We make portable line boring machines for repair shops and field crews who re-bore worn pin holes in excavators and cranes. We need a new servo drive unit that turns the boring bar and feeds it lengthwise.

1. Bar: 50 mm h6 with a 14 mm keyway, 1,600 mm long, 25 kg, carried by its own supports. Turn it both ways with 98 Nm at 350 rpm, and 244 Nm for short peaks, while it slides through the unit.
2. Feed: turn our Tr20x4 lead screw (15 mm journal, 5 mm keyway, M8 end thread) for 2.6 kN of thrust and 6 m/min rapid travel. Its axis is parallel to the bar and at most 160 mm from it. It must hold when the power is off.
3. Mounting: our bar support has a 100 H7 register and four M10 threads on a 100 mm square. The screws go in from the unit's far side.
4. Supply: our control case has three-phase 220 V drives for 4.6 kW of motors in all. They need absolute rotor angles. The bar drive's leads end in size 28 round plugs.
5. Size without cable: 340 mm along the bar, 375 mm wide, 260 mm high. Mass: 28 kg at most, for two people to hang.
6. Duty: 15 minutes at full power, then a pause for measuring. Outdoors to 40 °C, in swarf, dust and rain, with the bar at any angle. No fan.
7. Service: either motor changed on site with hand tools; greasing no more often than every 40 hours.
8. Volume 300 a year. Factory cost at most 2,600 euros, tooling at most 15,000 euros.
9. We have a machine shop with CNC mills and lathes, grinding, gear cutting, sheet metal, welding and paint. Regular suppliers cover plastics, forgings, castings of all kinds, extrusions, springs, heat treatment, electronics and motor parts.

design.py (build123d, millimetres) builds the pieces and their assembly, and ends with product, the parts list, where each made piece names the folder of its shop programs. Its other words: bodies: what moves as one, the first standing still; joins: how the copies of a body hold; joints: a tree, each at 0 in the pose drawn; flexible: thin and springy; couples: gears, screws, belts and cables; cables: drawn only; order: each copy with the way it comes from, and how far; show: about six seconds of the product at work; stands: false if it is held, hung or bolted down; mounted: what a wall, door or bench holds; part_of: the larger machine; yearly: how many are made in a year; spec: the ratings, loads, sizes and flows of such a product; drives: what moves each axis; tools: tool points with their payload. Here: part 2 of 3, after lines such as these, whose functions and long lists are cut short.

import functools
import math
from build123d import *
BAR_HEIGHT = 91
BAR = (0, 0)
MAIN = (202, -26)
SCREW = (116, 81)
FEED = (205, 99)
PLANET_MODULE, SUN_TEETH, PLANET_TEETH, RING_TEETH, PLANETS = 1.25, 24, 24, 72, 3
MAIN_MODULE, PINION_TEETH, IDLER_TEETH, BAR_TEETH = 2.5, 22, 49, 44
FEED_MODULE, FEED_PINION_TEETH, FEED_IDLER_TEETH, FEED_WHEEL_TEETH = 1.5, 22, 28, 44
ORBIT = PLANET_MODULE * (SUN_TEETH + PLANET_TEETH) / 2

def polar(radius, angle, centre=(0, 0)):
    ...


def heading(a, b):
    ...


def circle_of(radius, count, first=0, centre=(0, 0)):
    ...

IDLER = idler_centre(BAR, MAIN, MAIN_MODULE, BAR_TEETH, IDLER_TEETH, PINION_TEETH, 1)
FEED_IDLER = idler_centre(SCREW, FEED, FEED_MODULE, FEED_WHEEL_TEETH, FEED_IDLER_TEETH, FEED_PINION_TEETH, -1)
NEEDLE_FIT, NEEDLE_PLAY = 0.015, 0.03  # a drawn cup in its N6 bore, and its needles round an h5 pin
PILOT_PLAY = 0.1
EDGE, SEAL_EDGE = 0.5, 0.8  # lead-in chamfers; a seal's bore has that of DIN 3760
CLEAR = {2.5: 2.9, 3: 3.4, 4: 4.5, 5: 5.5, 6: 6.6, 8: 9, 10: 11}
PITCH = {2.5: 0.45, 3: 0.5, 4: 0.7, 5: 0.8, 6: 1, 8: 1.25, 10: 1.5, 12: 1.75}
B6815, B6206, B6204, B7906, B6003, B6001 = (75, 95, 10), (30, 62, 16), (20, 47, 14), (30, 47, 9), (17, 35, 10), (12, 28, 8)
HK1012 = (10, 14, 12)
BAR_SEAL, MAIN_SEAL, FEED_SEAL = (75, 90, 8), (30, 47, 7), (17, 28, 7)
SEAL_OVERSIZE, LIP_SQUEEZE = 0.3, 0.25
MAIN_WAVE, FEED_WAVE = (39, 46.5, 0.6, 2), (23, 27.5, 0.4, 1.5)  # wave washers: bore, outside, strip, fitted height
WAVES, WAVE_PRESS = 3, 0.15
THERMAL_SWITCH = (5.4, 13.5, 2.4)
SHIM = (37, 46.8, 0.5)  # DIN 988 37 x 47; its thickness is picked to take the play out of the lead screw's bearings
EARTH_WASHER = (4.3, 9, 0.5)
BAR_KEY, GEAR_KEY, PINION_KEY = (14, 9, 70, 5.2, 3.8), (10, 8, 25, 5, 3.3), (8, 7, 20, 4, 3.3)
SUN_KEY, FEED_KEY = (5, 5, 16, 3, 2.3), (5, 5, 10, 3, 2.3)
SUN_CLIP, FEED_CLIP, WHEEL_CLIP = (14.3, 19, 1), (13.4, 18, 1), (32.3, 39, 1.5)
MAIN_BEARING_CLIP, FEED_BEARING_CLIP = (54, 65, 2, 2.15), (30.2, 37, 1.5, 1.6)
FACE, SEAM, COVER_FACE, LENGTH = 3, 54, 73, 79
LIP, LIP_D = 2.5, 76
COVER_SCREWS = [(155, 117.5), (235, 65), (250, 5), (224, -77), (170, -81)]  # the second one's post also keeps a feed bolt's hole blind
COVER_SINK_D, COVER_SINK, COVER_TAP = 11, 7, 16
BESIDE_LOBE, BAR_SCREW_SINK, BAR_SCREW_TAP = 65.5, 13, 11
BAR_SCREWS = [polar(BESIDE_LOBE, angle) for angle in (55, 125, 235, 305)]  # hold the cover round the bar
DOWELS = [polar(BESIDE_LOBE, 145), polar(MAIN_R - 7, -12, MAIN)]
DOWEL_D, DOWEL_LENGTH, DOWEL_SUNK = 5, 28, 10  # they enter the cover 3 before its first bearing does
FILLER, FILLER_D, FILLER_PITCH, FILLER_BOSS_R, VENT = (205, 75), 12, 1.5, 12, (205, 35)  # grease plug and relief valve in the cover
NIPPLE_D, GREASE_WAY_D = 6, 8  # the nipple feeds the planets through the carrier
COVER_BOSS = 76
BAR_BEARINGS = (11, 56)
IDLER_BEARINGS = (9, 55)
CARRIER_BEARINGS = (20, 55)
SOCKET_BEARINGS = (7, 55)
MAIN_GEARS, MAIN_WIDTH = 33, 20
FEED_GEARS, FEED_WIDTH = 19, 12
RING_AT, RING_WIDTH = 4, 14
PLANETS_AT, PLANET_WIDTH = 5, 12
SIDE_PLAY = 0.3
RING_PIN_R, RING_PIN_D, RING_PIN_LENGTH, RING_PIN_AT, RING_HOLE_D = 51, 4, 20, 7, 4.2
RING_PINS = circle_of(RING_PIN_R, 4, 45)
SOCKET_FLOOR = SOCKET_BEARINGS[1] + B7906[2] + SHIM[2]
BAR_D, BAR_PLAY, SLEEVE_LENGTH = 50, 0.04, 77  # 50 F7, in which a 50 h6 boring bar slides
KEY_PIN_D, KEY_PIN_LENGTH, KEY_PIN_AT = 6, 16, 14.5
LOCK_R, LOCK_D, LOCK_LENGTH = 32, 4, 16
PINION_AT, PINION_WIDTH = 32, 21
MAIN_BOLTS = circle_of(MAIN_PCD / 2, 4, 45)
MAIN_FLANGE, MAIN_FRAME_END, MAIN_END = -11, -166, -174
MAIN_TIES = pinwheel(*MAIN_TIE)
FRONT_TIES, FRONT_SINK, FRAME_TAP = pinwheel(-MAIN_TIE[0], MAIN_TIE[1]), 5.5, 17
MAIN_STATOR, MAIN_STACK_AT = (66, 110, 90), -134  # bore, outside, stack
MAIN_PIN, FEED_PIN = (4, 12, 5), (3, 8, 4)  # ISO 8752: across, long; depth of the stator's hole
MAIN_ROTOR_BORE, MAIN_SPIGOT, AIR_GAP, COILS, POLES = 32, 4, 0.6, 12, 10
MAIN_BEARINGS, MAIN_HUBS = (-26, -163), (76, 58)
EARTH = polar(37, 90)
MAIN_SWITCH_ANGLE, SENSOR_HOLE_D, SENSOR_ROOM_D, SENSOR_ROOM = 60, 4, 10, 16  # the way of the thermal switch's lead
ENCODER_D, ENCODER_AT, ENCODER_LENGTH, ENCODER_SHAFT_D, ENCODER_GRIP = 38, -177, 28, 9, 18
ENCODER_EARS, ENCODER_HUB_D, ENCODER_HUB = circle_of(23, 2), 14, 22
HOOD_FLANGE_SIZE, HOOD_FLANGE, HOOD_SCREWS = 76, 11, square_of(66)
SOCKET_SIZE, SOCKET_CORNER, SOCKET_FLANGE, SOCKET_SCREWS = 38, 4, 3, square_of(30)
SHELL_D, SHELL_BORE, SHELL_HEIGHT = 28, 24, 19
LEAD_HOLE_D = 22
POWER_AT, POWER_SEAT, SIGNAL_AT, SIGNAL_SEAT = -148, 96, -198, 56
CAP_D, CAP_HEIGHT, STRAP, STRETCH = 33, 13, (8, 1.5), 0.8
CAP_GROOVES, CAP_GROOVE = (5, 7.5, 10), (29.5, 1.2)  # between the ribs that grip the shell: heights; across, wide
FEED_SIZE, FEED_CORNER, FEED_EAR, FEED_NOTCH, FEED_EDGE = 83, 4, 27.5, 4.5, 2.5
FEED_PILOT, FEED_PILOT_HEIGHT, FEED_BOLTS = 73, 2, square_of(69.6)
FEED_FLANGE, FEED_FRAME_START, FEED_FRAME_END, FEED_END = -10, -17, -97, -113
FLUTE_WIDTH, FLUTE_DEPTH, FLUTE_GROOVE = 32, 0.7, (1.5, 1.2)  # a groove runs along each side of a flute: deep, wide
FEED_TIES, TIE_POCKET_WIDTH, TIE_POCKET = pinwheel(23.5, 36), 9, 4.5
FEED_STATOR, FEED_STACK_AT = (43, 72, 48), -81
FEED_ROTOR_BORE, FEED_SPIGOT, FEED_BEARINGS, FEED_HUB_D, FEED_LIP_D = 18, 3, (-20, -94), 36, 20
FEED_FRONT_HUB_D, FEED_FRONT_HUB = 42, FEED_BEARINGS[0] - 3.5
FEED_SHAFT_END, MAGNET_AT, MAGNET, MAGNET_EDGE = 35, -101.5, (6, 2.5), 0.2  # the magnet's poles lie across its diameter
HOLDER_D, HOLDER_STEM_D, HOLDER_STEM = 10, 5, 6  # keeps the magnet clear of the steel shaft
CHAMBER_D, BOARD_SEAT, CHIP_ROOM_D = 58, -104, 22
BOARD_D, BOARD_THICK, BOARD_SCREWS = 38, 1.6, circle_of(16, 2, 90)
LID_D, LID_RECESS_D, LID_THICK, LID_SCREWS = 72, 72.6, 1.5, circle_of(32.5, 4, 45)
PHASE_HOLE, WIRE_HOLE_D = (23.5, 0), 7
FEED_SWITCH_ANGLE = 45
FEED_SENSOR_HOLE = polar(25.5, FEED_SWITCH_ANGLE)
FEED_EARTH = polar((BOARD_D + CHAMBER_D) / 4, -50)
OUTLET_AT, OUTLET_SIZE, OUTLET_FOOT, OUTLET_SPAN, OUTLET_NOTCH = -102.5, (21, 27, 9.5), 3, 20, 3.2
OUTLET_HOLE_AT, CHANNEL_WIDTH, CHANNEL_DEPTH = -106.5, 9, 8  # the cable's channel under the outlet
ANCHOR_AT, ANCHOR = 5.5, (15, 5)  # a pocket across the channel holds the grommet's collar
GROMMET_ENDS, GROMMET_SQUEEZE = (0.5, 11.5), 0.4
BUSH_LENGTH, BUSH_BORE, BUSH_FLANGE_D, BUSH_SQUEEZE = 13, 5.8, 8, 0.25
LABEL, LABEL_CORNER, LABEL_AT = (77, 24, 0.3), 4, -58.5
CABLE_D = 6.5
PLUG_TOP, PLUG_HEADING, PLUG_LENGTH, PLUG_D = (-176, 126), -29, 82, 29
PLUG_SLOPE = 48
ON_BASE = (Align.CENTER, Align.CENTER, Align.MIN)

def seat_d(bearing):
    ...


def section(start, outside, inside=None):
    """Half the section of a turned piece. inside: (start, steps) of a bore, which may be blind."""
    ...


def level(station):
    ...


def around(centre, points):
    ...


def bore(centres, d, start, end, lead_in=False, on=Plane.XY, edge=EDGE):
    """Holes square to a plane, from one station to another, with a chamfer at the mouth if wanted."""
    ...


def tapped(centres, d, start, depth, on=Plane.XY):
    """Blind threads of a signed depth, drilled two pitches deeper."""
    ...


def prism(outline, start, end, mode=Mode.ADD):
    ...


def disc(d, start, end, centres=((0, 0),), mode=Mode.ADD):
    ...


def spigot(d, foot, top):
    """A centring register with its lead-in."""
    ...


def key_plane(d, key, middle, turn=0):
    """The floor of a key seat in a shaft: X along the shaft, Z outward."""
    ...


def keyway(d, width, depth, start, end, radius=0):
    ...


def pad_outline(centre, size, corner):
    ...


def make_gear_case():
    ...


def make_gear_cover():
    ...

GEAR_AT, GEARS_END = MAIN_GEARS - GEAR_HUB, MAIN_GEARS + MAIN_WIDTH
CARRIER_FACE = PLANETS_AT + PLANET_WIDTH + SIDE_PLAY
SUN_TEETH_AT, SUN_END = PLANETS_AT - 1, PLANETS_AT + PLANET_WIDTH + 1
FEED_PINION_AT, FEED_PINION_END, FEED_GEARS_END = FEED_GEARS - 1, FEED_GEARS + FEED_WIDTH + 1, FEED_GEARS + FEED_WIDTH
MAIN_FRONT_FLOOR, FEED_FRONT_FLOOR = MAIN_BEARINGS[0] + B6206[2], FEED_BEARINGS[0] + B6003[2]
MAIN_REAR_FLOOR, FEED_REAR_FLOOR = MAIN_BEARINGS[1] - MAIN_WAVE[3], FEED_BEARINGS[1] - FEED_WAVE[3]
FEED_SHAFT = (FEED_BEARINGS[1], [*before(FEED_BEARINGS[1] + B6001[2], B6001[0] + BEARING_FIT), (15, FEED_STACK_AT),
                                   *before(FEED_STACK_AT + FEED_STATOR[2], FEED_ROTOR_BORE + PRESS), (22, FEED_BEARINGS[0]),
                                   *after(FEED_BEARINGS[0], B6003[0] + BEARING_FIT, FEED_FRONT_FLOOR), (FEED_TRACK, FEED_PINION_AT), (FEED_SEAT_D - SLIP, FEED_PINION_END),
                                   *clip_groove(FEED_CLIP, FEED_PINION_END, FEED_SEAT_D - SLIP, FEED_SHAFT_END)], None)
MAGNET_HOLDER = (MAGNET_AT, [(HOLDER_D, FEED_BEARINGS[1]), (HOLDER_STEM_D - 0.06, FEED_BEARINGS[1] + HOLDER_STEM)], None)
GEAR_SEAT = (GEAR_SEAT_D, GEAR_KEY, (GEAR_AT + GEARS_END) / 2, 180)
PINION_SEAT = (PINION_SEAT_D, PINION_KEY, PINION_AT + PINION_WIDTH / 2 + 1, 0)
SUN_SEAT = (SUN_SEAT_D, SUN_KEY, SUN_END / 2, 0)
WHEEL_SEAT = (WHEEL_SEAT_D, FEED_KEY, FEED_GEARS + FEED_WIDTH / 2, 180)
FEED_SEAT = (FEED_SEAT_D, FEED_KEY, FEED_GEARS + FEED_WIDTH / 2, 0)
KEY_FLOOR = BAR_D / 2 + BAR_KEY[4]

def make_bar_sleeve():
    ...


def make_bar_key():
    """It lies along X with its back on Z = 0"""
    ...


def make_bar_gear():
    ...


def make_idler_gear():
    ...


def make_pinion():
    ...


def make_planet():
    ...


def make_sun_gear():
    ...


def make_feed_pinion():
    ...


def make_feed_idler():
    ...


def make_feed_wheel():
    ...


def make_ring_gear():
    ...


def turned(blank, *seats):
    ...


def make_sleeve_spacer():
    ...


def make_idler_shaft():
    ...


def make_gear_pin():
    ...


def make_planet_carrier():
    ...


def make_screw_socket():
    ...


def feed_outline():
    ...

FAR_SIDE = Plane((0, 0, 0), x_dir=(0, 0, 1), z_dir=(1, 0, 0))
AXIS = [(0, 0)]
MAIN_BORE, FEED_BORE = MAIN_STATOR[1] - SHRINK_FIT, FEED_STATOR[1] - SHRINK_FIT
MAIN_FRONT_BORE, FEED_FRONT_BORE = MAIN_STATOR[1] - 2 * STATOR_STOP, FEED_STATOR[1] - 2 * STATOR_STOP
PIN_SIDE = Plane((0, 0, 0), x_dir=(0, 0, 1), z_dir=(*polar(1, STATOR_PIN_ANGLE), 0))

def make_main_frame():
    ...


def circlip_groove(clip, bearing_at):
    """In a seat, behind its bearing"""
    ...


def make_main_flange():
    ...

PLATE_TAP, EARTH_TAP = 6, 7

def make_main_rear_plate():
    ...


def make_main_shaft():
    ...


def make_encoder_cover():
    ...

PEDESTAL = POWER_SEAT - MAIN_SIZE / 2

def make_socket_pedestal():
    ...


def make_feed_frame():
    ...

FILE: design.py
def make_feed_flange():
    spigot_end = FEED_FRAME_START - FEED_SPIGOT
    with BuildPart() as flange:
        prism(pad_outline((0, 0), FEED_SIZE, FEED_CORNER), FEED_FLANGE, 0)
        prism(feed_outline(), FEED_FRAME_START, FEED_FLANGE)
        bore(FEED_BOLTS, CLEAR[5], FEED_FLANGE, 0)
        bore(FEED_TIES, CLEAR[4], FEED_FRAME_START, 0)
        with BuildSketch():  # pockets for the tie screws' heads, open to the sides
            for k, (x, y) in enumerate(FEED_TIES):
                with Locations(polar(TIE_POCKET_WIDTH / 2, 90 + 90 * k, (x, y))):
                    SlotCenterToCenter(TIE_POCKET_WIDTH, TIE_POCKET_WIDTH, rotation=90 + 90 * k)
        extrude(amount=-TIE_POCKET, mode=Mode.SUBTRACT)
        # Pilot, spigot, hub and seats
        spigot(FEED_PILOT - PILOT_PLAY, 0, FEED_PILOT_HEIGHT)
        spigot(FEED_FRONT_BORE - PILOT_PLAY, FEED_FRAME_START, spigot_end)
        disc(FEED_FRONT_HUB_D, spigot_end, FEED_FRONT_HUB)
        bore(AXIS, seat_d(B6003), FEED_FRONT_HUB, FEED_FRONT_FLOOR, True)
        circlip_groove(FEED_BEARING_CLIP, FEED_BEARINGS[0])
        bore(AXIS, FEED_SEAL[1], FEED_FRONT_FLOOR, -LIP, True, edge=SEAL_EDGE)
        bore(AXIS, FEED_LIP_D, spigot_end, FEED_PILOT_HEIGHT)
    return flange.part


FEED_REAR_HUB = FEED_BEARINGS[1] + B6001[2]
LID_SEAT, CAP_TIE_TAP, SMALL_TAP = FEED_END + LID_THICK, 9, 5.5
OUTLET_SCREWS = [(OUTLET_AT, side * OUTLET_SPAN / 2) for side in (1, -1)]


def make_feed_rear_cap():
    with BuildPart() as cap:
        prism(feed_outline(), FEED_END, FEED_FRAME_END)
        # Spigot, hub, encoder chamber and holes
        spigot(FEED_BORE - PILOT_PLAY, FEED_FRAME_END, FEED_FRAME_END + FEED_SPIGOT)
        disc(FEED_HUB_D, FEED_FRAME_END, FEED_REAR_HUB)
        bore(AXIS, seat_d(B6001), FEED_REAR_HUB, FEED_REAR_FLOOR, True)
        bore(AXIS, CHIP_ROOM_D, FEED_END, FEED_REAR_HUB)
        bore(AXIS, CHAMBER_D, FEED_END, BOARD_SEAT)
        bore(AXIS, LID_RECESS_D, FEED_END, LID_SEAT)
        bore([PHASE_HOLE], WIRE_HOLE_D, BOARD_SEAT, FEED_FRAME_END + FEED_SPIGOT)
        bore([FEED_SENSOR_HOLE], SENSOR_HOLE_D, BOARD_SEAT, FEED_FRAME_END + FEED_SPIGOT)
        bore([(OUTLET_HOLE_AT, 0)], WIRE_HOLE_D, FEED_SIZE / 2, PHASE_HOLE[0], on=FAR_SIDE)
        tapped(OUTLET_SCREWS, 3, FEED_SIZE / 2, -PLATE_TAP, on=FAR_SIDE)
        tapped(FEED_TIES, 4, FEED_FRAME_END, -CAP_TIE_TAP)
        tapped(LID_SCREWS, 2.5, LID_SEAT, SMALL_TAP)
        tapped(BOARD_SCREWS, 2.5, BOARD_SEAT, SMALL_TAP)
        tapped([FEED_EARTH], 4, BOARD_SEAT, EARTH_TAP)
    return cap.part


def make_feed_shaft():
    with BuildPart() as shaft:
        add(turned(FEED_SHAFT, FEED_SEAT))
        bore(AXIS, HOLDER_STEM_D, FEED_BEARINGS[1], FEED_BEARINGS[1] + HOLDER_STEM + 1)
    return shaft.part


def make_magnet_holder():
    with BuildPart() as holder:
        add(turned(MAGNET_HOLDER))
        bore(AXIS, MAGNET[0] + 0.1, MAGNET_AT, MAGNET_AT + MAGNET[1])
    return holder.part


def make_encoder_lid():
    with BuildPart() as lid:
        disc(LID_D, 0, LID_THICK)
        bore(LID_SCREWS, CLEAR[2.5], 0, LID_THICK)
    return lid.part


BOARD_HOLE_D = 2.7


def make_encoder_board():
    with BuildPart() as board:
        disc(BOARD_D, 0, BOARD_THICK)
        bore(BOARD_SCREWS, BOARD_HOLE_D, 0, BOARD_THICK)
    return board.part


def outlet_foot_outline():
    with BuildSketch() as outline:
        RectangleRounded(*OUTLET_SIZE[:2], 1)
    return outline.sketch


def outlet_outline():
    """The outlet block above its foot, notched for the screw heads."""
    with BuildSketch() as outline:
        add(outlet_foot_outline())
        with Locations((0, OUTLET_SPAN / 2 + OUTLET_NOTCH), (0, -OUTLET_SPAN / 2 - OUTLET_NOTCH)):
            SlotCenterToCenter(2 * OUTLET_NOTCH, 2 * OUTLET_NOTCH, rotation=90, mode=Mode.SUBTRACT)
    return outline.sketch


CHANNEL_ENDS = (OUTLET_HOLE_AT - OUTLET_AT, 0), (OUTLET_SIZE[0] / 2 + 1, 0)


def make_cable_outlet():
    """It is also the cable's clamp: its two screws draw it down on the grommet."""
    with BuildPart() as outlet:
        prism(outlet_foot_outline(), 0, OUTLET_FOOT)
        prism(outlet_outline(), OUTLET_FOOT, OUTLET_SIZE[2])
        bore(around((-OUTLET_AT, 0), OUTLET_SCREWS), CLEAR[3], 0, OUTLET_FOOT)
        with BuildSketch():
            with Locations((Vector(CHANNEL_ENDS[0]) + Vector(CHANNEL_ENDS[1])) / 2):
                SlotCenterToCenter(math.dist(*CHANNEL_ENDS), CHANNEL_WIDTH)
            with Locations((ANCHOR_AT, 0)):
                SlotOverall(*ANCHOR, rotation=90)
        extrude(amount=CHANNEL_DEPTH, mode=Mode.SUBTRACT)
    return outlet.part


def make_label():
    with BuildPart() as label:
        with BuildSketch():
            RectangleRounded(*LABEL[:2], LABEL_CORNER)
        extrude(amount=LABEL[2])
    return label.part


# ================================================================ bought parts
HEADS = {2.5: (4.5, 2), 3: (5.5, 2.5), 4: (7, 3), 5: (8.5, 4), 6: (10, 5), 8: (13, 6), 10: (16, 8)}  # ISO 4762: head, key
PAN_HEADS = {2.5: (5, 2.1)}  # ISO 7045: across, high


def shank(d, length):
    disc(d, 0.6 * PITCH[d] - length, 0)
    with Locations((0, 0, -length)):
        Cone(d / 2 - 0.6 * PITCH[d], d / 2, 0.6 * PITCH[d], align=ON_BASE)


def hex_socket(across, top, depth):
    with BuildSketch(level(top)) as hexagon:
        RegularPolygon(across / 2, 6, major_radius=False)
    extrude(hexagon.sketch, -depth, mode=Mode.SUBTRACT)


def make_cap_screw(d, length):
    head, across = HEADS[d]
    with BuildPart() as screw:
        disc(head, 0, d)
        chamfer(screw.edges().sort_by(Axis.Z)[-1], d / 10)
        shank(d, length)
        hex_socket(across, d, 0.55 * d)
    return screw.part


def make_pan_screw(d, length):
    head, height = PAN_HEADS[d]
    with BuildPart() as screw:
        disc(head, 0, height)
        fillet(screw.edges().sort_by(Axis.Z)[-1], height / 2)
        shank(d, length)
        with Locations((0, 0, height)):
            Box(d, d / 5, height, mode=Mode.SUBTRACT)
            Box(d / 5, d, height, mode=Mode.SUBTRACT)
    return screw.part


def make_lock_screw():
    with BuildPart() as screw:  # ISO 7380 M4
        disc(7.6, 0, 2.2)
        fillet(screw.edges().sort_by(Axis.Z)[-1], 1.9)
        shank(LOCK_D, LOCK_LENGTH)
        hex_socket(2.5, 2.2, 1.6)
    return screw.part


FITTING_THREAD, FILLER_LENGTH = 5.5, 8


def fitting_foot(across, height):
    """A taper thread under a hexagon."""
    shank(NIPPLE_D, FITTING_THREAD)
    with BuildSketch() as hexagon:
        RegularPolygon(across / 2, 6, major_radius=False)
    extrude(hexagon.sketch, height)


def make_grease_nipple():
    with BuildPart() as nipple:  # DIN 71412 A; its check ball is left out
        fitting_foot(7, 3)
        disc(4.5, 3, 5)
        disc(6.5, 5, 9.5)
        fillet(nipple.edges().sort_by(Axis.Z)[-1], 2)
        bore(AXIS, 2, -FITTING_THREAD, 9.5)
    return nipple.part


def make_relief_valve():
    with BuildPart() as valve:  # its spring and poppet are left out
        fitting_foot(8, 4)
        disc(7, 4, 8)
        fillet(valve.edges().sort_by(Axis.Z)[-1], 1)
        bore(AXIS, 2.5, -FITTING_THREAD, 6)
    return valve.part


def make_filler_plug():
    with BuildPart() as plug:  # DIN 906; its taper thread seals
        shank(FILLER_D, FILLER_LENGTH)
        hex_socket(6, 0, 4)
    return plug.part


def make_dowel(d, length):
    with BuildPart() as dowel:
        disc(d, 0, length)
        chamfer(dowel.edges().filter_by(GeomType.CIRCLE), d / 10)
    return dowel.part


def make_spring_pin(pin):
    d, length, _ = pin
    with BuildPart() as part:
        add(make_dowel(d + 0.09, length))
        bore(AXIS, 0.6 * d, 0, length)
        keyway(d, d / 10, 1, 0, length)
    return part.part


def make_key(key):
    with BuildPart() as part:
        with BuildSketch():
            SlotOverall(key[2], key[0])
        extrude(amount=key[1])
    return part.part


def make_ring(sizes):
    with BuildPart() as ring:
        disc(sizes[1], 0, sizes[2])
        bore(AXIS, sizes[0], 0, sizes[2])
    return ring.part


def make_wave_washer(wave):
    """It stands on Z = 0, and is drawn a little into the seat's floor and the bearing that it presses apart."""
    inside, outside, strip, fitted = wave
    rise = fitted - strip + 2 * WAVE_PRESS
    heights = [rise * (1 + math.cos(2 * math.pi * k / 8)) / 2 - WAVE_PRESS for k in range(8 * WAVES)]
    rims = [Edge.make_spline([Vector(*p, z) for p, z in zip(circle_of(d / 2, len(heights)), heights)], periodic=True) for d in (inside, outside)]
    with BuildPart() as washer:
        add(Solid.extrude(Face.make_surface_from_curves(*rims), (0, 0, strip)))
    return washer.part


def make_circlip(clip):
    with BuildPart() as ring:
        add(make_ring(clip))
        keyway(clip[1], clip[0] / 8, 1, 0, clip[2])
    return ring.part


def make_bore_circlip(clip):
    """Its gap lets it close to the bore; its eyes are left out"""
    with BuildPart() as ring:
        add(make_ring(clip))
        keyway(clip[1], clip[1] / 5, 1, 0, clip[2])
    return ring.part


def ball_row(bearing, play=0, mode=Mode.ADD):
    """The balls, as one ring"""
    d, outside, width = bearing
    with Locations((0, 0, width / 2)):
        Torus((d + outside) / 4, 0.15 * (outside - d) + play, mode=mode)


def make_inner_ring(bearing):
    d, outside, width = bearing
    with BuildPart() as ring:
        add(make_ring((d, d + 0.32 * (outside - d), width)))
        chamfer(ring.edges().filter_by(GeomType.CIRCLE).group_by(SortBy.RADIUS)[0], 0.3)
        ball_row(bearing, 0.1, Mode.SUBTRACT)
    return ring.part


def make_outer_ring(bearing):
    """With balls, cage and seals as one."""
    d, outside, width = bearing
    with BuildPart() as ring:
        add(make_ring((d + 0.32 * (outside - d) + 0.2, outside, width)))
        chamfer(ring.edges().filter_by(GeomType.CIRCLE).group_by(SortBy.RADIUS)[-1], 0.3)
        bore(AXIS, outside - 0.32 * (outside - d), 0, 0.3)
        bore(AXIS, outside - 0.32 * (outside - d), width, width - 0.3)
        ball_row(bearing)
    return ring.part


def make_lip_seal(seal):
    """Its open side is +Z."""
    d, outside, width = seal
    outside, lip = outside + SEAL_OVERSIZE, d / 2 - LIP_SQUEEZE
    with BuildPart() as part:
        with BuildSketch(Plane.XZ):
            Polygon((d / 2 + 1, 0), (outside / 2, 0), (outside / 2, width), (outside / 2 - 1.5, width), (outside / 2 - 1.5, 1.5), (d / 2 + 2.2, 1.5),
                    (d / 2 + 2.2, width - 1), (d / 2 + 1, width - 1), (lip, width - 2), (lip, width - 2.6), (d / 2 + 1, width - 4), align=None)
        revolve(axis=Axis.Z)
    return part.part


def stator_sizes(stator):
    """Radii of the tooth tips' back and the yoke's inside, and the tooth's width."""
    inside, outside, _ = stator
    return inside / 2 + outside / 55, 0.44 * outside, outside / 12


def make_stator(stator, pin):
    inside, outside, stack = stator
    shoe, yoke, tooth = stator_sizes(stator)
    with BuildPart() as core:
        with BuildSketch():
            Circle(outside / 2)
            Circle(yoke, mode=Mode.SUBTRACT)
            with PolarLocations(yoke / 2, COILS):
                Rectangle(yoke + 1, tooth)
            Circle(shoe)
            Circle(inside / 2, mode=Mode.SUBTRACT)
            with PolarLocations(inside / 2, COILS, start_angle=180 / COILS):
                Rectangle(3 * (shoe - inside / 2), tooth / 3, mode=Mode.SUBTRACT)
        extrude(amount=stack)
        bore([(stack / 2, 0)], pin[0], outside / 2, outside / 2 - pin[2], on=PIN_SIDE.rotated((0, 0, -180 / COILS)))
    return core.part


def make_winding(stator):
    """A coil round each tooth, joined by the connection ring at the rear."""
    stack = stator[2]
    shoe, yoke, tooth = stator_sizes(stator)
    first, last, head = shoe + 0.5, 0.97 * yoke, stator[1] / 10
    with BuildPart() as coil:
        with BuildSketch(Plane.YZ.offset(first)):
            with Locations((0, stack / 2)):
                RectangleRounded(1.9 * tooth, stack + 2 * head, 0.6 * tooth)
                Rectangle(tooth, stack, mode=Mode.SUBTRACT)
        extrude(amount=last - first)
    with BuildPart() as winding:
        with PolarLocations(0, COILS):
            add(coil.part)
        with Locations((0, 0, -1.2 * head)):
            add(make_ring((2 * first + 2, 2 * last - 2, 0.4 * head)))
    return winding.part


def make_thermal_switch():
    with BuildPart() as switch:  # in its insulating sleeve
        Box(*THERMAL_SWITCH, align=ON_BASE)
        fillet(switch.edges().filter_by(Axis.Z), 1)
    return switch.part


def make_rotor(stator, hole):
    outside, stack = stator[0] - 2 * AIR_GAP, stator[2]
    with BuildPart() as rotor:
        with BuildSketch():
            Circle(outside / 2)
            with PolarLocations(outside / 2, POLES):  # gaps between the magnets
                Rectangle(outside / 11, outside / 25, mode=Mode.SUBTRACT)
            Circle(hole / 2, mode=Mode.SUBTRACT)
        extrude(amount=stack)
    return rotor.part


def make_encoder_body():
    """It stands on its spring plate's feet at Z = 0."""
    gap = MAIN_END - ENCODER_AT
    with BuildPart() as body:
        disc(ENCODER_D, gap, gap + ENCODER_LENGTH)
        with BuildSketch():
            SlotCenterToCenter(math.dist(*ENCODER_EARS), 8)
        extrude(amount=1)
        disc(ENCODER_D, 0, gap)
        bore(AXIS, ENCODER_D - 2, 0, gap)
        bore(AXIS, ENCODER_HUB_D + 0.2, 0, gap + ENCODER_LENGTH)
        bore(ENCODER_EARS, CLEAR[3], 0, 1)
    return body.part


def make_encoder_hub():
    with BuildPart() as hub:
        disc(ENCODER_HUB_D, 0, ENCODER_HUB)
        bore(AXIS, ENCODER_SHAFT_D, 0, ENCODER_GRIP + EDGE, True)
        bore(AXIS, CLEAR[4], 0, ENCODER_HUB)
    return hub.part


INSERT_D, INSERT = 19, (-6, 6)
POWER_PINS, SIGNAL_PINS = circle_of(6, 4), [(0, 0), *circle_of(6.5, 6)]
POWER_PIN_D, SIGNAL_PIN_D, PIN_ENDS = 3, 1.5, (-9, 17)


def make_socket_shell():
    top = SOCKET_FLANGE + SHELL_HEIGHT
    with BuildPart() as shell:
        prism(pad_outline((0, 0), SOCKET_SIZE, SOCKET_CORNER), 0, SOCKET_FLANGE)
        disc(SHELL_D, 0, top)
        fillet(shell.edges().sort_by(Axis.Z)[-1], 0.8)
        disc(SHELL_D + 2, 0, SOCKET_FLANGE + 2)
        disc(LEAD_HOLE_D - 0.5, INSERT[0], 0)
        bore(AXIS, SHELL_BORE, top, INSERT[1], True)
        bore(AXIS, INSERT_D, top, INSERT[0])
        bore(SOCKET_SCREWS, CLEAR[3], 0, SOCKET_FLANGE)
        with Locations((-SHELL_BORE / 2, 0, INSERT[1])):  # polarising key
            Box(2, 2, top - INSERT[1] - 2, align=ON_BASE)
    return shell.part


def make_socket_insert(pins, d):
    with BuildPart() as insert:
        disc(INSERT_D, *INSERT)
        disc(2.2 * d, INSERT[1], INSERT[1] + 1, pins)
        bore(pins, d, INSERT[0], INSERT[1] + 1)
    return insert.part


def make_socket_pin(d):
    with BuildPart() as pin:
        disc(d, *PIN_ENDS)
        fillet(pin.edges().sort_by(Axis.Z)[-1], 0.4 * d)
    return pin.part


def make_dust_cap(base, way, sag):
    """A rubber cup, its bottom at base and its mouth toward way, on a strap from the ring round the socket."""
    cup = Plane(base, x_dir=Vector(-0.5 * base[0], 10, 0).cross(Vector(way)), z_dir=way)
    ring_at = SOCKET_FLANGE + 2
    start = Vector(0, -SHELL_D / 2 - 1, ring_at + STRAP[1] / 2)
    end = cup.from_local_coords((0, CAP_D / 2 - 1.5, 1.2))
    with BuildPart() as cap:
        with Locations(cup):
            Cylinder(CAP_D / 2, CAP_HEIGHT, align=ON_BASE)
        bore(AXIS, SHELL_D, CAP_HEIGHT, 2.5, True, on=cup)
        for height in CAP_GROOVES:
            bore(AXIS, CAP_GROOVE[0], height, height + CAP_GROOVE[1], on=cup)
        with Locations((0, 0, ring_at)):
            add(make_ring((SHELL_D - STRETCH, SHELL_D + 5, STRAP[1] + 1)))
        path = Edge.make_spline([start + (0, 0, 0.5), end], [(0, -1, 0), (cup.y_dir * -1 + Vector(0, 0, -sag)).normalized()])
        with BuildSketch(Plane(path @ 0, x_dir=(1, 0, 0), z_dir=path % 0)):
            Rectangle(*STRAP)
        sweep(path=path)
    return cap.part


def make_power_cap():
    return make_dust_cap((8, -61, 2), (0.35, -0.15, 0.92), 0)


def make_signal_cap():
    return make_dust_cap((-4, -51, -32), (0.45, -0.38, 0.8), 0.6)


NUT_D, NUT_LENGTH = 24, 21
GRIP_D, GRIP_AT, GRIP_SQUEEZE = 12, 4, 0.4
# The plug's face: three phases, then earth, a wall, and the encoder's four pins and its screen, 8 from the nearest phase
PLUG_POWER_PINS, PLUG_SIGNAL_PINS = [*(polar(7, angle) for angle in (45, 90, 135)), (0, 2)], [polar(7, angle) for angle in range(220, 321, 25)]
PLUG_BORE, PLUG_DEPTH, PLUG_WALL_AT, PLUG_WALL = 21, 8, -1.5, 1.5

def make_plug_nut():
    with BuildPart() as nut:
        disc(NUT_D, 0, NUT_LENGTH)
        fillet(nut.edges().sort_by(Axis.Z)[0], 6)
        with Locations((0, 0, NUT_LENGTH)):
            with PolarLocations(NUT_D / 2, 6):  # spanner flats
                Box(2, NUT_D / 2, 24, mode=Mode.SUBTRACT)
        bore(AXIS, CABLE_D + 1, 0, NUT_LENGTH)
        bore(AXIS, GRIP_D, GRIP_AT, NUT_LENGTH)
    return nut.part


def make_plug_grip():
    """The nut squeezes it on the cable's sheath"""
    with BuildPart() as grip:
        disc(GRIP_D + GRIP_SQUEEZE, GRIP_AT, NUT_LENGTH)
        bore(AXIS, CABLE_D - GRIP_SQUEEZE, GRIP_AT, NUT_LENGTH)
    return grip.part


def make_plug_body():
    ring_at = PLUG_LENGTH - 26
    with BuildPart() as plug:
        revolve(section(NUT_LENGTH, [(20, ring_at - 10), (23, ring_at), (PLUG_D - 2, ring_at + 11), (23, ring_at + 13), (PLUG_D, PLUG_LENGTH)]), Axis.Z)
        with Locations((0, 0, PLUG_LENGTH)):
            with PolarLocations(PLUG_D / 2, 10, start_angle=18):  # grip of the coupling ring
                Box(2.5, 3.5, 20, mode=Mode.SUBTRACT)
        floor = PLUG_LENGTH - PLUG_DEPTH
        bore(AXIS, PLUG_BORE, PLUG_LENGTH, floor)
        disc(1.5, floor, PLUG_LENGTH - 2, PLUG_POWER_PINS)  # pins: the live side has the sockets
        disc(1, floor, PLUG_LENGTH - 2, PLUG_SIGNAL_PINS)
        with Locations((0, PLUG_WALL_AT, floor)):  # the wall also keys the plug
            Box(PLUG_BORE + 1, PLUG_WALL, PLUG_DEPTH - 1, align=ON_BASE)
        bore(AXIS, CABLE_D + 0.5, NUT_LENGTH, ring_at)
    return plug.part


def make_grommet():
    """It is moulded on the cable's sheath; the outlet squeezes it, and its collar in the outlet's pocket takes the pull"""
    with BuildPart() as grommet:
        with BuildSketch(level(-GROMMET_SQUEEZE / 2)):
            with Locations((sum(GROMMET_ENDS) / 2, 0)):
                Rectangle(GROMMET_ENDS[1] - GROMMET_ENDS[0], CHANNEL_WIDTH)
            with Locations((ANCHOR_AT, 0)):
                SlotOverall(*ANCHOR, rotation=90)
        extrude(amount=CHANNEL_DEPTH + GROMMET_SQUEEZE)
        bore([(0, CHANNEL_DEPTH / 2)], CABLE_D, *GROMMET_ENDS, on=Plane.YZ)
    return grommet.part


def make_lead_bush():
    with BuildPart() as bush:
        disc(WIRE_HOLE_D + BUSH_SQUEEZE, -BUSH_LENGTH, 0)
        disc(BUSH_FLANGE_D, 0, 1)
        bore(AXIS, BUSH_BORE, -BUSH_LENGTH, 1)
    return bush.part


LUG, LUG_REACH = 0.8, 7


def make_earth_lug():
    with BuildPart() as lug:
        with BuildSketch():
            Circle(4)
            Rectangle(5, LUG_REACH + 1, align=(Align.CENTER, Align.MIN))
            Circle(2.15, mode=Mode.SUBTRACT)
        extrude(amount=LUG)
        disc(4, 0, 5, [(0, LUG_REACH)])
    return lug.part


def make_magnet():
    with BuildPart() as magnet:
        disc(MAGNET[0], 0, MAGNET[1])
        chamfer(magnet.edges().filter_by(GeomType.CIRCLE), MAGNET_EDGE)
    return magnet.part


# ================================================================ places in the product
def spot(station, centre=BAR):
    return [station, centre[0], BAR_HEIGHT + centre[1]]


def at(station, centre=BAR, turn=0):
    """A piece with its Z along the shafts, toward the cover."""
    return Pos(*spot(station, centre)) * Plane.YZ.location * Rot(0, 0, turn)


BACK = Rot(0, 180, 0)  # turns a piece to face the motors' rear ends


def meshed(a, turn_a, teeth_a, b, teeth_b):
    """The turn of the gear at b that puts a gap against a tooth of the gear at a."""
    line = heading(a, b)
    return line + 180 - (0.5 - (line - turn_a) * teeth_a / 360) % 1 * 360 / teeth_b


SLEEVE_TURN = 180
IDLER_TURN = meshed(BAR, 0, BAR_TEETH, IDLER, IDLER_TEETH)
CARRIER_TURN = meshed(IDLER, IDLER_TURN, IDLER_TEETH, MAIN, PINION_TEETH)
PLANET_CENTRES = circle_of(ORBIT, PLANETS, CARRIER_TURN + 60, MAIN)
PLANET_TURNS = [heading(MAIN, c) - (heading(MAIN, c) * RING_TEETH / 360) % 1 * 360 / PLANET_TEETH for c in PLANET_CENTRES]
SUN_TURN = meshed(PLANET_CENTRES[0], PLANET_TURNS[0], PLANET_TEETH, MAIN, SUN_TEETH)
FEED_IDLER_TURN = meshed(SCREW, 0, FEED_WHEEL_TEETH, FEED_IDLER, FEED_IDLER_TEETH)
FEED_TURN = meshed(FEED_IDLER, FEED_IDLER_TURN, FEED_IDLER_TEETH, FEED, FEED_PINION_TEETH)

BAR_AXIS, CARRIER_AXIS, SCREW_AXIS = at(0, BAR, SLEEVE_TURN), at(0, MAIN, CARRIER_TURN), at(0, SCREW, 180)
MAIN_AXIS, FEED_AXIS = at(0, MAIN, SUN_TURN), at(0, FEED, FEED_TURN)
MAIN_Y, MAIN_Z = spot(0, MAIN)[1:]
FEED_Y, FEED_Z = spot(0, FEED)[1:]
POWER = Pos(POWER_AT, MAIN_Y, MAIN_Z + POWER_SEAT)
SIGNAL = Pos(SIGNAL_AT, MAIN_Y, MAIN_Z + SIGNAL_SEAT)
OUTLET = Pos(OUTLET_AT, FEED_Y + FEED_SIZE / 2, FEED_Z) * Rot(-90, 0, 0)
OUTLET_MOUTH = [OUTLET_AT + OUTLET_SIZE[0] / 2, FEED_Y + FEED_SIZE / 2 + CHANNEL_DEPTH / 2, FEED_Z]
PLUG_WAY = (*polar(math.cos(math.radians(PLUG_SLOPE)), PLUG_HEADING), -math.sin(math.radians(PLUG_SLOPE)))
PLUG_AT = Vector(*PLUG_TOP, -PLUG_WAY[2] * (PLUG_LENGTH - EDGE) + PLUG_D / 2 * math.cos(math.radians(PLUG_SLOPE)))
PLUG = Plane(PLUG_AT, x_dir=Vector(PLUG_WAY).cross(Vector(0, 0, 1)), z_dir=PLUG_WAY).location * Rot(0, 0, 18)

THIN_BEARINGS = [at(BAR_BEARINGS[0]), at(BAR_BEARINGS[1]), at(CARRIER_BEARINGS[0], MAIN)]
DEEP_BEARINGS = [at(IDLER_BEARINGS[0], IDLER), at(IDLER_BEARINGS[1], IDLER), at(CARRIER_BEARINGS[1], MAIN), at(MAIN_BEARINGS[1], MAIN)]
THRUST_BEARINGS = [at(station, SCREW) for station in SOCKET_BEARINGS]
GEAR_PINS = [at(CARRIER_FACE, c) * BACK for c in PLANET_CENTRES] + [at(FEED_GEARS - SIDE_PLAY, FEED_IDLER)]
NEEDLES = [at(PLANETS_AT, c) for c in PLANET_CENTRES] + [at(FEED_GEARS, FEED_IDLER)]
EARTH_POINTS = [at(MAIN_FRAME_END + MAIN_SPIGOT, around(MAIN, [EARTH])[0]), at(BOARD_SEAT, around(FEED, [FEED_EARTH])[0], heading(AXIS[0], FEED_EARTH)) * BACK]
MAIN_CORE, FEED_CORE = at(MAIN_STACK_AT, MAIN, 180 / COILS), at(FEED_STACK_AT, FEED, 180 / COILS)


def stator_pin(centre, stator, pin, stack_at):
    return at(0, centre) * PIN_SIDE.location * Pos(stack_at + stator[2] / 2, 0, stator[1] / 2 - pin[2] + 0.2)


def switch_place(centre, stator, stack_at, angle):
    """On the back of the winding's connection ring."""
    shoe, yoke, _ = stator_sizes(stator)
    return at(stack_at - 0.12 * stator[1], polar((shoe + 0.5 + 0.97 * yoke) / 2, angle, centre), angle) * BACK


MAIN_SWITCH, FEED_SWITCH = switch_place(MAIN, MAIN_STATOR, MAIN_STACK_AT, MAIN_SWITCH_ANGLE), switch_place(FEED, FEED_STATOR, FEED_STACK_AT, FEED_SWITCH_ANGLE)

if __name__ == "__main__":
    planet, gear_pin, needle, bar_seal, feed_key = make_planet(), make_gear_pin(), make_ring((HK1012[0] + NEEDLE_PLAY, *HK1012[1:])), make_lip_seal(BAR_SEAL), make_key(FEED_KEY)
    thin, deep, thrust = ((make_inner_ring(b), make_outer_ring(b)) for b in (B6815, B6204, B7906))
    shell, power_pin, signal_pin = make_socket_shell(), make_socket_pin(POWER_PIN_D), make_socket_pin(SIGNAL_PIN_D)
    m8, m6, m5, main_tie = make_cap_screw(8, 25), make_cap_screw(6, 25), make_cap_screw(5, 20), make_cap_screw(4, 20)
    m3x5, m3x8, m3x16, m3x40 = (make_cap_screw(3, length) for length in (5, 8, 16, 40))
    feed_tie, m4x6, m2x6, lug = make_cap_screw(4, 100), make_cap_screw(4, 6), make_pan_screw(2.5, 6), make_earth_lug()
    thermal_switch = make_thermal_switch()
    dowel, ring_pin, washer = make_dowel(DOWEL_D, DOWEL_LENGTH), make_dowel(RING_PIN_D, RING_PIN_LENGTH), make_ring(EARTH_WASHER)
    assembly = Compound(children=[
        at(0) * make_gear_case(),  # Gear case-1
        at(0) * make_gear_cover(),  # Gear cover-1
        *[at(LENGTH - BAR_SCREW_SINK, c) * m5 for c in BAR_SCREWS],  # Bar cover screw
        *[at(COVER_FACE - COVER_SINK, c) * m6 for c in COVER_SCREWS],  # Cover screw
        *[at(SEAM - DOWEL_SUNK, c) * dowel for c in DOWELS],  # Cover dowel
        at(COVER_BOSS, MAIN) * make_grease_nipple(),  # Grease nipple-1
        at(COVER_FACE, VENT) * make_relief_valve(),  # Relief valve-1
        at(COVER_BOSS, FILLER) * make_filler_plug(),  # Filler plug-1
        *[place * thin[0] for place in THIN_BEARINGS],  # Bearing 6815 inner
        *[place * thin[1] for place in THIN_BEARINGS],  # Bearing 6815 outer
        *[place * deep[0] for place in DEEP_BEARINGS],  # Bearing 6204 inner
        *[place * deep[1] for place in DEEP_BEARINGS],  # Bearing 6204 outer
        *[place * thrust[0] for place in THRUST_BEARINGS],  # Bearing 7906 inner
        *[place * thrust[1] for place in THRUST_BEARINGS],  # Bearing 7906 outer
        at(SOCKET_FLOOR - SHIM[2], SCREW) * make_ring(SHIM),  # Shim-1
        at(LIP) * bar_seal,  # Bar seal-1
        at(SLEEVE_LENGTH - LIP) * BACK * bar_seal,  # Bar seal-2
        BAR_AXIS * make_bar_sleeve(),  # Bar sleeve-1
        BAR_AXIS * Plane((KEY_FLOOR, 0, SLEEVE_LENGTH / 2), x_dir=(0, 0, 1), z_dir=(-1, 0, 0)).location * make_bar_key(),  # Bar key-1
        BAR_AXIS * Pos(KEY_FLOOR - BAR_KEY[1] + 0.7, 0, KEY_PIN_AT) * Rot(0, 90, 0) * make_dowel(KEY_PIN_D, KEY_PIN_LENGTH),  # Key pin-1
        BAR_AXIS * Pos(LOCK_R, 0, KEY_PIN_AT - KEY_PIN_D / 2 - LOCK_LENGTH) * BACK * make_lock_screw(),  # Lock screw-1
        BAR_AXIS * key_plane(*GEAR_SEAT).location * make_key(GEAR_KEY),  # Gear key-1
        at(GEAR_AT) * make_bar_gear(),  # Bar gear-1
        at(GEARS_END) * make_sleeve_spacer(),  # Sleeve spacer-1
        at(0, IDLER) * make_idler_shaft(),  # Idler shaft-1
        at(MAIN_GEARS, IDLER, IDLER_TURN) * make_idler_gear(),  # Idler gear-1
        CARRIER_AXIS * make_planet_carrier(),  # Planet carrier-1
        CARRIER_AXIS * key_plane(*PINION_SEAT).location * make_key(PINION_KEY),  # Pinion key-1
        at(PINION_AT, MAIN, CARRIER_TURN) * make_pinion(),  # Pinion-1
        *[place * gear_pin for place in GEAR_PINS],  # Gear pin
        *[place * needle for place in NEEDLES],  # Needle bearing
        *[at(PLANETS_AT, c, turn) * planet for c, turn in zip(PLANET_CENTRES, PLANET_TURNS)],  # Planet gear
        at(RING_AT, MAIN) * make_ring_gear(),  # Ring gear-1
        *[at(RING_PIN_AT, c) * ring_pin for c in around(MAIN, RING_PINS)],  # Ring dowel
        SCREW_AXIS * make_screw_socket(),  # Screw socket-1
        SCREW_AXIS * key_plane(*WHEEL_SEAT).location * feed_key,  # Feed key-1
        at(FEED_GEARS, SCREW) * make_feed_wheel(),  # Feed wheel-1
        at(FEED_GEARS_END, SCREW, 180) * make_circlip(WHEEL_CLIP),  # Wheel circlip-1
        at(FEED_GEARS, FEED_IDLER, FEED_IDLER_TURN) * make_feed_idler(),  # Feed idler-1
        at(0, MAIN) * make_main_flange(),  # Main flange-1
        at(0, MAIN) * make_main_frame(),  # Main frame-1
        at(0, MAIN) * make_main_rear_plate(),  # Main rear plate-1
        *[at(MAIN_FLANGE, c) * BACK * m8 for c in around(MAIN, MAIN_BOLTS)],  # Main bolt
        *[at(MAIN_END, c) * BACK * main_tie for c in around(MAIN, MAIN_TIES)],  # Rear plate screw
        *[at(-FRONT_SINK, c) * m5 for c in around(MAIN, FRONT_TIES)],  # Main flange screw
        MAIN_CORE * make_stator(MAIN_STATOR, MAIN_PIN),  # Main stator-1
        stator_pin(MAIN, MAIN_STATOR, MAIN_PIN, MAIN_STACK_AT) * make_spring_pin(MAIN_PIN),  # Main stator pin-1
        MAIN_CORE * make_winding(MAIN_STATOR),  # Main winding-1
        MAIN_SWITCH * thermal_switch,  # Main thermal switch-1
        MAIN_CORE * make_rotor(MAIN_STATOR, MAIN_ROTOR_BORE),  # Main rotor-1
        MAIN_AXIS * make_main_shaft(),  # Main shaft-1
        at(MAIN_BEARINGS[0], MAIN) * make_inner_ring(B6206),  # Bearing 6206 inner-1
        at(MAIN_BEARINGS[0], MAIN) * make_outer_ring(B6206),  # Bearing 6206 outer-1
        at(MAIN_BEARINGS[0], MAIN) * BACK * make_bore_circlip(MAIN_BEARING_CLIP),  # Main bearing circlip-1
        at(MAIN_REAR_FLOOR, MAIN) * make_wave_washer(MAIN_WAVE),  # Main wave washer-1
        at(-LIP - MAIN_SEAL[2], MAIN) * make_lip_seal(MAIN_SEAL),  # Main seal-1
        *[place * lug for place in EARTH_POINTS],  # Earth lug
        *[place * Pos(0, 0, LUG) * washer for place in EARTH_POINTS],  # Earth washer
        *[place * Pos(0, 0, LUG + EARTH_WASHER[2]) * m4x6 for place in EARTH_POINTS],  # Earth screw
        MAIN_AXIS * key_plane(*SUN_SEAT).location * make_key(SUN_KEY),  # Sun key-1
        MAIN_AXIS * make_sun_gear(),  # Sun gear-1
        at(SUN_END, MAIN, SUN_TURN + 180) * make_circlip(SUN_CLIP),  # Sun circlip-1
        at(MAIN_END, MAIN) * BACK * make_encoder_body(),  # Encoder body-1
        at(ENCODER_AT, MAIN) * BACK * make_encoder_hub(),  # Encoder hub-1
        at(ENCODER_AT - ENCODER_HUB, MAIN) * BACK * make_cap_screw(4, 10),  # Encoder centre screw-1
        *[at(MAIN_END - 1, c) * BACK * m3x5 for c in around(MAIN, ENCODER_EARS)],  # Encoder screw
        at(0, MAIN) * make_encoder_cover(),  # Encoder cover-1
        *[at(MAIN_END - HOOD_FLANGE, c) * BACK * m3x16 for c in around(MAIN, HOOD_SCREWS)],  # Encoder cover screw
        POWER * Pos(0, 0, -PEDESTAL) * make_socket_pedestal(),  # Socket pedestal-1
        POWER * shell,  # Power socket-1
        POWER * make_socket_insert(POWER_PINS, POWER_PIN_D),  # Power insert-1
        *[POWER * Pos(*p) * power_pin for p in POWER_PINS],  # Power pin
        POWER * make_power_cap(),  # Power cap-1
        *[POWER * Pos(*p, SOCKET_FLANGE) * m3x40 for p in SOCKET_SCREWS],  # Pedestal screw
        SIGNAL * shell,  # Signal socket-1
        SIGNAL * make_socket_insert(SIGNAL_PINS, SIGNAL_PIN_D),  # Signal insert-1
        *[SIGNAL * Pos(*p) * signal_pin for p in SIGNAL_PINS],  # Signal pin
        SIGNAL * make_signal_cap(),  # Signal cap-1
        *[SIGNAL * Pos(*p, SOCKET_FLANGE) * m3x8 for p in SOCKET_SCREWS],  # Socket screw
        at(0, FEED) * make_feed_flange(),  # Feed flange-1
        at(0, FEED) * make_feed_frame(),  # Feed frame-1
        at(0, FEED) * make_feed_rear_cap(),  # Feed rear cap-1
        *[at(FEED_FLANGE, c) * BACK * m5 for c in around(FEED, FEED_BOLTS)],  # Feed bolt
        *[at(-TIE_POCKET, c) * feed_tie for c in around(FEED, FEED_TIES)],  # Feed tie screw
        FEED_CORE * make_stator(FEED_STATOR, FEED_PIN),  # Feed stator-1
        stator_pin(FEED, FEED_STATOR, FEED_PIN, FEED_STACK_AT) * make_spring_pin(FEED_PIN),  # Feed stator pin-1
        FEED_CORE * make_winding(FEED_STATOR),  # Feed winding-1
        FEED_SWITCH * thermal_switch,  # Feed thermal switch-1
        FEED_CORE * make_rotor(FEED_STATOR, FEED_ROTOR_BORE),  # Feed rotor-1
        FEED_AXIS * make_feed_shaft(),  # Feed shaft-1
        at(FEED_BEARINGS[0], FEED) * make_inner_ring(B6003),  # Bearing 6003 inner-1
        at(FEED_BEARINGS[0], FEED) * make_outer_ring(B6003),  # Bearing 6003 outer-1
        at(FEED_BEARINGS[0], FEED) * BACK * make_bore_circlip(FEED_BEARING_CLIP),  # Feed bearing circlip-1
        at(FEED_BEARINGS[1], FEED) * make_inner_ring(B6001),  # Bearing 6001 inner-1
        at(FEED_BEARINGS[1], FEED) * make_outer_ring(B6001),  # Bearing 6001 outer-1
        at(FEED_REAR_FLOOR, FEED) * make_wave_washer(FEED_WAVE),  # Feed wave washer-1
        at(-LIP - FEED_SEAL[2], FEED) * make_lip_seal(FEED_SEAL),  # Feed seal-1
        FEED_AXIS * key_plane(*FEED_SEAT).location * feed_key,  # Feed key-2
        at(FEED_PINION_AT, FEED, FEED_TURN) * make_feed_pinion(),  # Feed pinion-1
        at(FEED_PINION_END, FEED, FEED_TURN + 180) * make_circlip(FEED_CLIP),  # Feed circlip-1
        FEED_AXIS * make_magnet_holder(),  # Magnet holder-1
        at(MAGNET_AT, FEED) * make_magnet(),  # Encoder magnet-1
        at(BOARD_SEAT, FEED) * BACK * make_encoder_board(),  # Encoder board-1
        *[at(BOARD_SEAT - BOARD_THICK, c) * BACK * m2x6 for c in around(FEED, BOARD_SCREWS)],  # Board screw
        at(FEED_END, FEED) * make_encoder_lid(),  # Encoder lid-1
        *[at(FEED_END, c) * BACK * m2x6 for c in around(FEED, LID_SCREWS)],  # Lid screw
        OUTLET * make_cable_outlet(),  # Cable outlet-1
        *[OUTLET * Pos(0, y, OUTLET_FOOT) * m3x8 for _, y in OUTLET_SCREWS],  # Outlet screw
        OUTLET * make_grommet(),  # Grommet-1
        OUTLET * Pos(OUTLET_HOLE_AT - OUTLET_AT, 0, 0) * make_lead_bush(),  # Lead bush-1
        PLUG * make_plug_body(),  # Plug body-1
        PLUG * make_plug_nut(),  # Plug nut-1
        PLUG * make_plug_grip(),  # Plug grip-1
        Pos(LABEL_AT, FEED_Y, FEED_Z + FEED_SIZE / 2 - FLUTE_DEPTH) * make_label(),  # Label-1
    ])

# ================================================================ the product
PAINT, STEEL, BLACK_STEEL = "#1c1d20 paint", "steel", "blackened steel"
CASTING, BILLET, PROFILE = "aluminium A356", "aluminium 6061-T6", "aluminium 6063-T6"
GEAR_STEEL, SHAFT_STEEL = "case-hardening steel 16MnCr5", "alloy steel 42CrMo4"  # the shafts' bar is bought quenched and tempered
MAIN_TORQUE, MAIN_RPM, FEED_TORQUE, FEED_RPM, EFFICIENCY = 13, 2800, 2.5, 3000, 0.94
FEED_THRUST = 2600  # of a Tr20x4 lead screw at the feed's rated torque


def made(material, finish, *names):
    return {name: {"folder": name.lower().replace(" ", "_"), "material": material, "finish": finish} for name in names}


def bought(what, finish, material, grams):
    return {"bought": what, "finish": finish, "material": material, "grams": grams}


def thread(d, pitch, length):
    return {"threads": [{"male": True, "d": d, "pitch": pitch, "from": [0, 0, 0], "to": [0, 0, -length]}]}


def bearing(number, what, grams):
    return {f"Bearing {number} {ring}": bought(what, STEEL, "bearing steel 100Cr6", round(share * grams)) for ring, share in (("inner", 0.35), ("outer", 0.65))}


def copies(name, count):
    return [f"{name}-{k + 1}" for k in range(count)]


def put(names, way=None, travel=0):
    step = {"put": [names] if isinstance(names, str) else names}
    return step | {"from": way, "travel": travel} if way else step


def rings(number, copy=1):
    return [f"Bearing {number} inner-{copy}", f"Bearing {number} outer-{copy}"]


def group(name, *steps):
    return {"group": name, "steps": list(steps)}


def hinge(body, centre, on="frame", name=None):
    return {"name": name or body, "type": "hinge", "on": on, "moves": body, "at": spot(MAIN_GEARS, centre), "axis": [1, 0, 0]}


def geared(follows, drive, ratio, *between):
    return {"follows": follows, "drive": drive, "ratio": ratio, "between": list(between)}


def lead(d, finish, *points):
    """A wire through points, each alone or with its direction."""
    return {"d": d, "finish": finish, "through": [["frame", *(map(list, p) if len(list(p)) == 2 else [list(p)])] for p in points]}


def radial(turn):
    return [0, *polar(1, turn)]


FRONT, REAR, UP, DOWN, FAR, NEAR = [1, 0, 0], [-1, 0, 0], [0, 0, 1], [0, 0, -1], [0, 1, 0], [0, -1, 0]
MAIN_KIT = "frameless servo motor 110 x 90, 220 V 3.8 kW, 13 Nm at 2800 rpm, with thermal protector 130 C"
FEED_KIT = "frameless servo motor 72 x 48, 220 V 0.8 kW, 2.5 Nm at 3000 rpm, with thermal protector 130 C"
POWER_SOCKET, SIGNAL_SOCKET = "flange socket, shell 28, with dust cap, 4 pins of 3 mm, 500 V 40 A", "YD28 flange socket with dust cap, 7 pins, 250 V 10 A"
ENCODER = "absolute encoder 38 mm, 17 bit, RS-485, 5 V, with spring plate"
PLUG_NAME = "round hybrid cable plug IP68 with cable clamp, 3 + PE pins 500 V 10 A, 4 signal pins and screen behind a wall"
POWER_PARTS = ["Power socket-1", "Power insert-1", *copies("Power pin", 4), "Power cap-1"]
SIGNAL_PARTS = ["Signal socket-1", "Signal insert-1", *copies("Signal pin", 7), "Signal cap-1"]
POWER_TAILS = [(POWER_AT + x, MAIN_Y + y, MAIN_Z + POWER_SEAT + PIN_ENDS[0]) for x, y in POWER_PINS]
SENSOR_TAIL = (SIGNAL_AT + SIGNAL_PINS[2][0], MAIN_Y + SIGNAL_PINS[2][1], MAIN_Z + SIGNAL_SEAT + PIN_ENDS[0])
MAIN_RING = (MAIN_STACK_AT - MAIN_STATOR[1] / 10, MAIN_Z + 0.97 * stator_sizes(MAIN_STATOR)[1] - 1)  # station and top of the connection ring
FEED_RING = FEED_STACK_AT - 0.12 * FEED_STATOR[1]
OUTLET_INSIDE = OUTLET_AT + GROMMET_ENDS[0]
EARTH_TAILS = [(place * Pos(0, LUG_REACH + 2, 3)).position for place in EARTH_POINTS]


def feed_wire(d, finish, lane, *start):
    """From inside the feed motor through bush and outlet to where the cable's sheath begins; lane: its place in the bundle, along and up."""
    x, z = OUTLET_HOLE_AT + lane[0], FEED_Z + lane[1]
    return lead(d, finish, *start, ((x, FEED_Y + CHAMBER_D / 2 + 1, z), FAR), ((x, FEED_Y + FEED_SIZE / 2, z), FAR), ((OUTLET_INSIDE, OUTLET_MOUTH[1] - lane[0], z), FRONT))


def phase_wire(finish, lane):
    return feed_wire(1.4, finish, lane, *[((x, FEED_Y + PHASE_HOLE[0] + 1 + lane[0], FEED_Z + lane[1]), REAR) for x in (FEED_RING, BOARD_SEAT + 3)])


product = {
    "name": "Rotation and feed drive of a portable line boring machine",
    "yearly": 300,
    "pieces": {
        **made(CASTING, PAINT, "Gear case", "Gear cover"),
        **made(BILLET, PAINT, "Main flange", "Main rear plate", "Encoder cover", "Socket pedestal", "Feed flange", "Feed rear cap", "Cable outlet"),
        **made(BILLET, "aluminium", "Magnet holder"),
        **made(PROFILE, PAINT, "Main frame"),
        **made(PROFILE, "#23221f paint", "Feed frame"),
        **made(GEAR_STEEL, STEEL, "Bar gear", "Idler gear", "Pinion", "Planet gear", "Sun gear", "Gear pin", "Feed wheel", "Feed idler", "Feed pinion"),
        **made(SHAFT_STEEL, STEEL, "Ring gear", "Planet carrier", "Idler shaft", "Main shaft", "Feed shaft"),
        **made(SHAFT_STEEL, BLACK_STEEL, "Bar sleeve", "Bar key", "Screw socket"),
        **made("steel C45", STEEL, "Sleeve spacer"),
        **made("aluminium 5052-H32", PAINT, "Encoder lid"),
        **made("FR4", "green plastic", "Encoder board"),
        **made("PET", "white plastic", "Label"),
        **bearing(6815, "ball bearing 6815 C3, 75 x 95 x 10", 150),
        **bearing(6206, "ball bearing 6206-2RS C3, 30 x 62 x 16", 200),
        **bearing(7906, "angular contact bearing 7906-2RS, 30 x 47 x 9", 50),
        **bearing(6204, "ball bearing 6204-2RS C3, 20 x 47 x 14", 110),
        **bearing(6003, "ball bearing 6003-2RS C3, 17 x 35 x 10", 40),
        **bearing(6001, "ball bearing 6001-2RS C3, 12 x 28 x 8", 22),
        "Main wave washer": bought("wave washer for a 6204, 39 x 46.5 x 0.6, 3.6 high free, 140 N at 2", BLACK_STEEL, "spring steel", 2.4) | {"flexible": True},
        "Feed wave washer": bought("wave washer for a 6001, 23 x 27.5 x 0.4, 2.3 high free, 60 N at 1.5", BLACK_STEEL, "spring steel", 0.6) | {"flexible": True},
        "Grease nipple": bought("grease nipple DIN 71412 A M6", "zinc steel", "free-cutting steel 11SMnPb30", 3) | thread(NIPPLE_D, PITCH[NIPPLE_D], FITTING_THREAD),
        "Relief valve": bought("grease relief valve M6, opens at 0.1 bar", "zinc steel", "free-cutting steel 11SMnPb30", 4) | thread(NIPPLE_D, PITCH[NIPPLE_D], FITTING_THREAD),
        "Filler plug": bought("hexagon socket plug DIN 906 M12x1.5", BLACK_STEEL, "free-cutting steel 11SMnPb30", 6) | thread(FILLER_D, FILLER_PITCH, FILLER_LENGTH),
        "Needle bearing": bought("needle bearing HK1012, 10 x 14 x 12", STEEL, "bearing steel 100Cr6", 5),
        "Bar seal": bought("lip seal 75 x 90 x 8", "black rubber", "rubber NBR", 20),
        "Main seal": bought("lip seal 30 x 47 x 7, FKM", "black rubber", "rubber FKM", 10),
        "Feed seal": bought("lip seal 17 x 28 x 7", "black rubber", "rubber NBR", 4),
        "Gear key": bought("parallel key DIN 6885 A 10x8x25", STEEL, "steel C45", 14),
        "Pinion key": bought("parallel key DIN 6885 A 8x7x20", STEEL, "steel C45", 8),
        "Sun key": bought("parallel key DIN 6885 A 5x5x16", STEEL, "steel C45", 3),
        "Feed key": bought("parallel key DIN 6885 A 5x5x10", STEEL, "steel C45", 2),
        "Wheel circlip": bought("spiral circlip without lugs 34x1.5, 39 across as fitted, for a DIN 471 groove", BLACK_STEEL, "spring steel", 4) | {"flexible": True},
        "Sun circlip": bought("circlip DIN 471 15x1", BLACK_STEEL, "spring steel", 1) | {"flexible": True},
        "Feed circlip": bought("circlip DIN 471 14x1", BLACK_STEEL, "spring steel", 1) | {"flexible": True},
        "Main bearing circlip": bought("circlip DIN 472 62x2", BLACK_STEEL, "spring steel", 11) | {"flexible": True},
        "Feed bearing circlip": bought("circlip DIN 472 35x1.5", BLACK_STEEL, "spring steel", 3.5) | {"flexible": True},
        "Main stator": bought(MAIN_KIT, "dark grey paint", "electrical steel M270-35A", 2730),
        "Main winding": bought(MAIN_KIT, "copper", "copper", 1200),
        "Main thermal switch": bought(MAIN_KIT, "white plastic", "PBT-GF30 V0", 1),
        "Main rotor": bought(MAIN_KIT, "nickel", "steel C45", 1680),
        "Feed stator": bought(FEED_KIT, "dark grey paint", "electrical steel M270-35A", 630),
        "Feed winding": bought(FEED_KIT, "copper", "copper", 290),
        "Feed thermal switch": bought(FEED_KIT, "white plastic", "PBT-GF30 V0", 1),
        "Feed rotor": bought(FEED_KIT, "nickel", "steel C45", 400),
        "Encoder body": bought(ENCODER, "aluminium", "aluminium A380", 75),
        "Encoder hub": bought(ENCODER, STEEL, "stainless steel 304", 17),
        "Encoder magnet": bought("diametrically magnetised disc magnet 6 x 2.5, N35SH, 150 C", "nickel", "magnet NdFeB", 0.5),
        "Earth lug": bought("ring terminal M4 for 0.5 to 2.5 mm2", "tin", "copper", 0.6),
        "Power socket": bought(POWER_SOCKET, "#101012 paint", "aluminium A380", 21),
        "Power insert": bought(POWER_SOCKET, "black plastic", "PBT-GF30 V0", 5),
        "Power pin": bought(POWER_SOCKET, "silver", "brass C360", 1.5),
        "Power cap": bought(POWER_SOCKET, "black rubber", "rubber", 6),
        "Signal socket": bought(SIGNAL_SOCKET, "#101012 paint", "aluminium A380", 21),
        "Signal insert": bought(SIGNAL_SOCKET, "#a9aaad plastic", "PBT-GF30 V0", 5),
        "Signal pin": bought(SIGNAL_SOCKET, "silver", "brass C360", 0.4),
        "Signal cap": bought(SIGNAL_SOCKET, "black rubber", "rubber", 6),
        "Plug body": bought(PLUG_NAME, "black plastic", "PA6-GF30 V0", 35),
        "Plug nut": bought(PLUG_NAME, "#1558c8 plastic", "PA6", 8),
        "Plug grip": bought(PLUG_NAME, "black rubber", "rubber NBR", 2),
        "Grommet": bought("strain relief grommet with collar, 9 x 8.4 x 11, moulded on the hybrid cable", "black rubber", "TPU", 0.8),
        "Lead bush": bought("insulating bush 7 x 5.8 x 13", "black rubber", "silicone", 0.3),
        "Shim": bought("shim ring DIN 988 37x47x0.5", STEEL, "steel DC01", 2.5),
        "Main stator pin": bought("spring pin ISO 8752 4x12", BLACK_STEEL, "spring steel", 0.7),
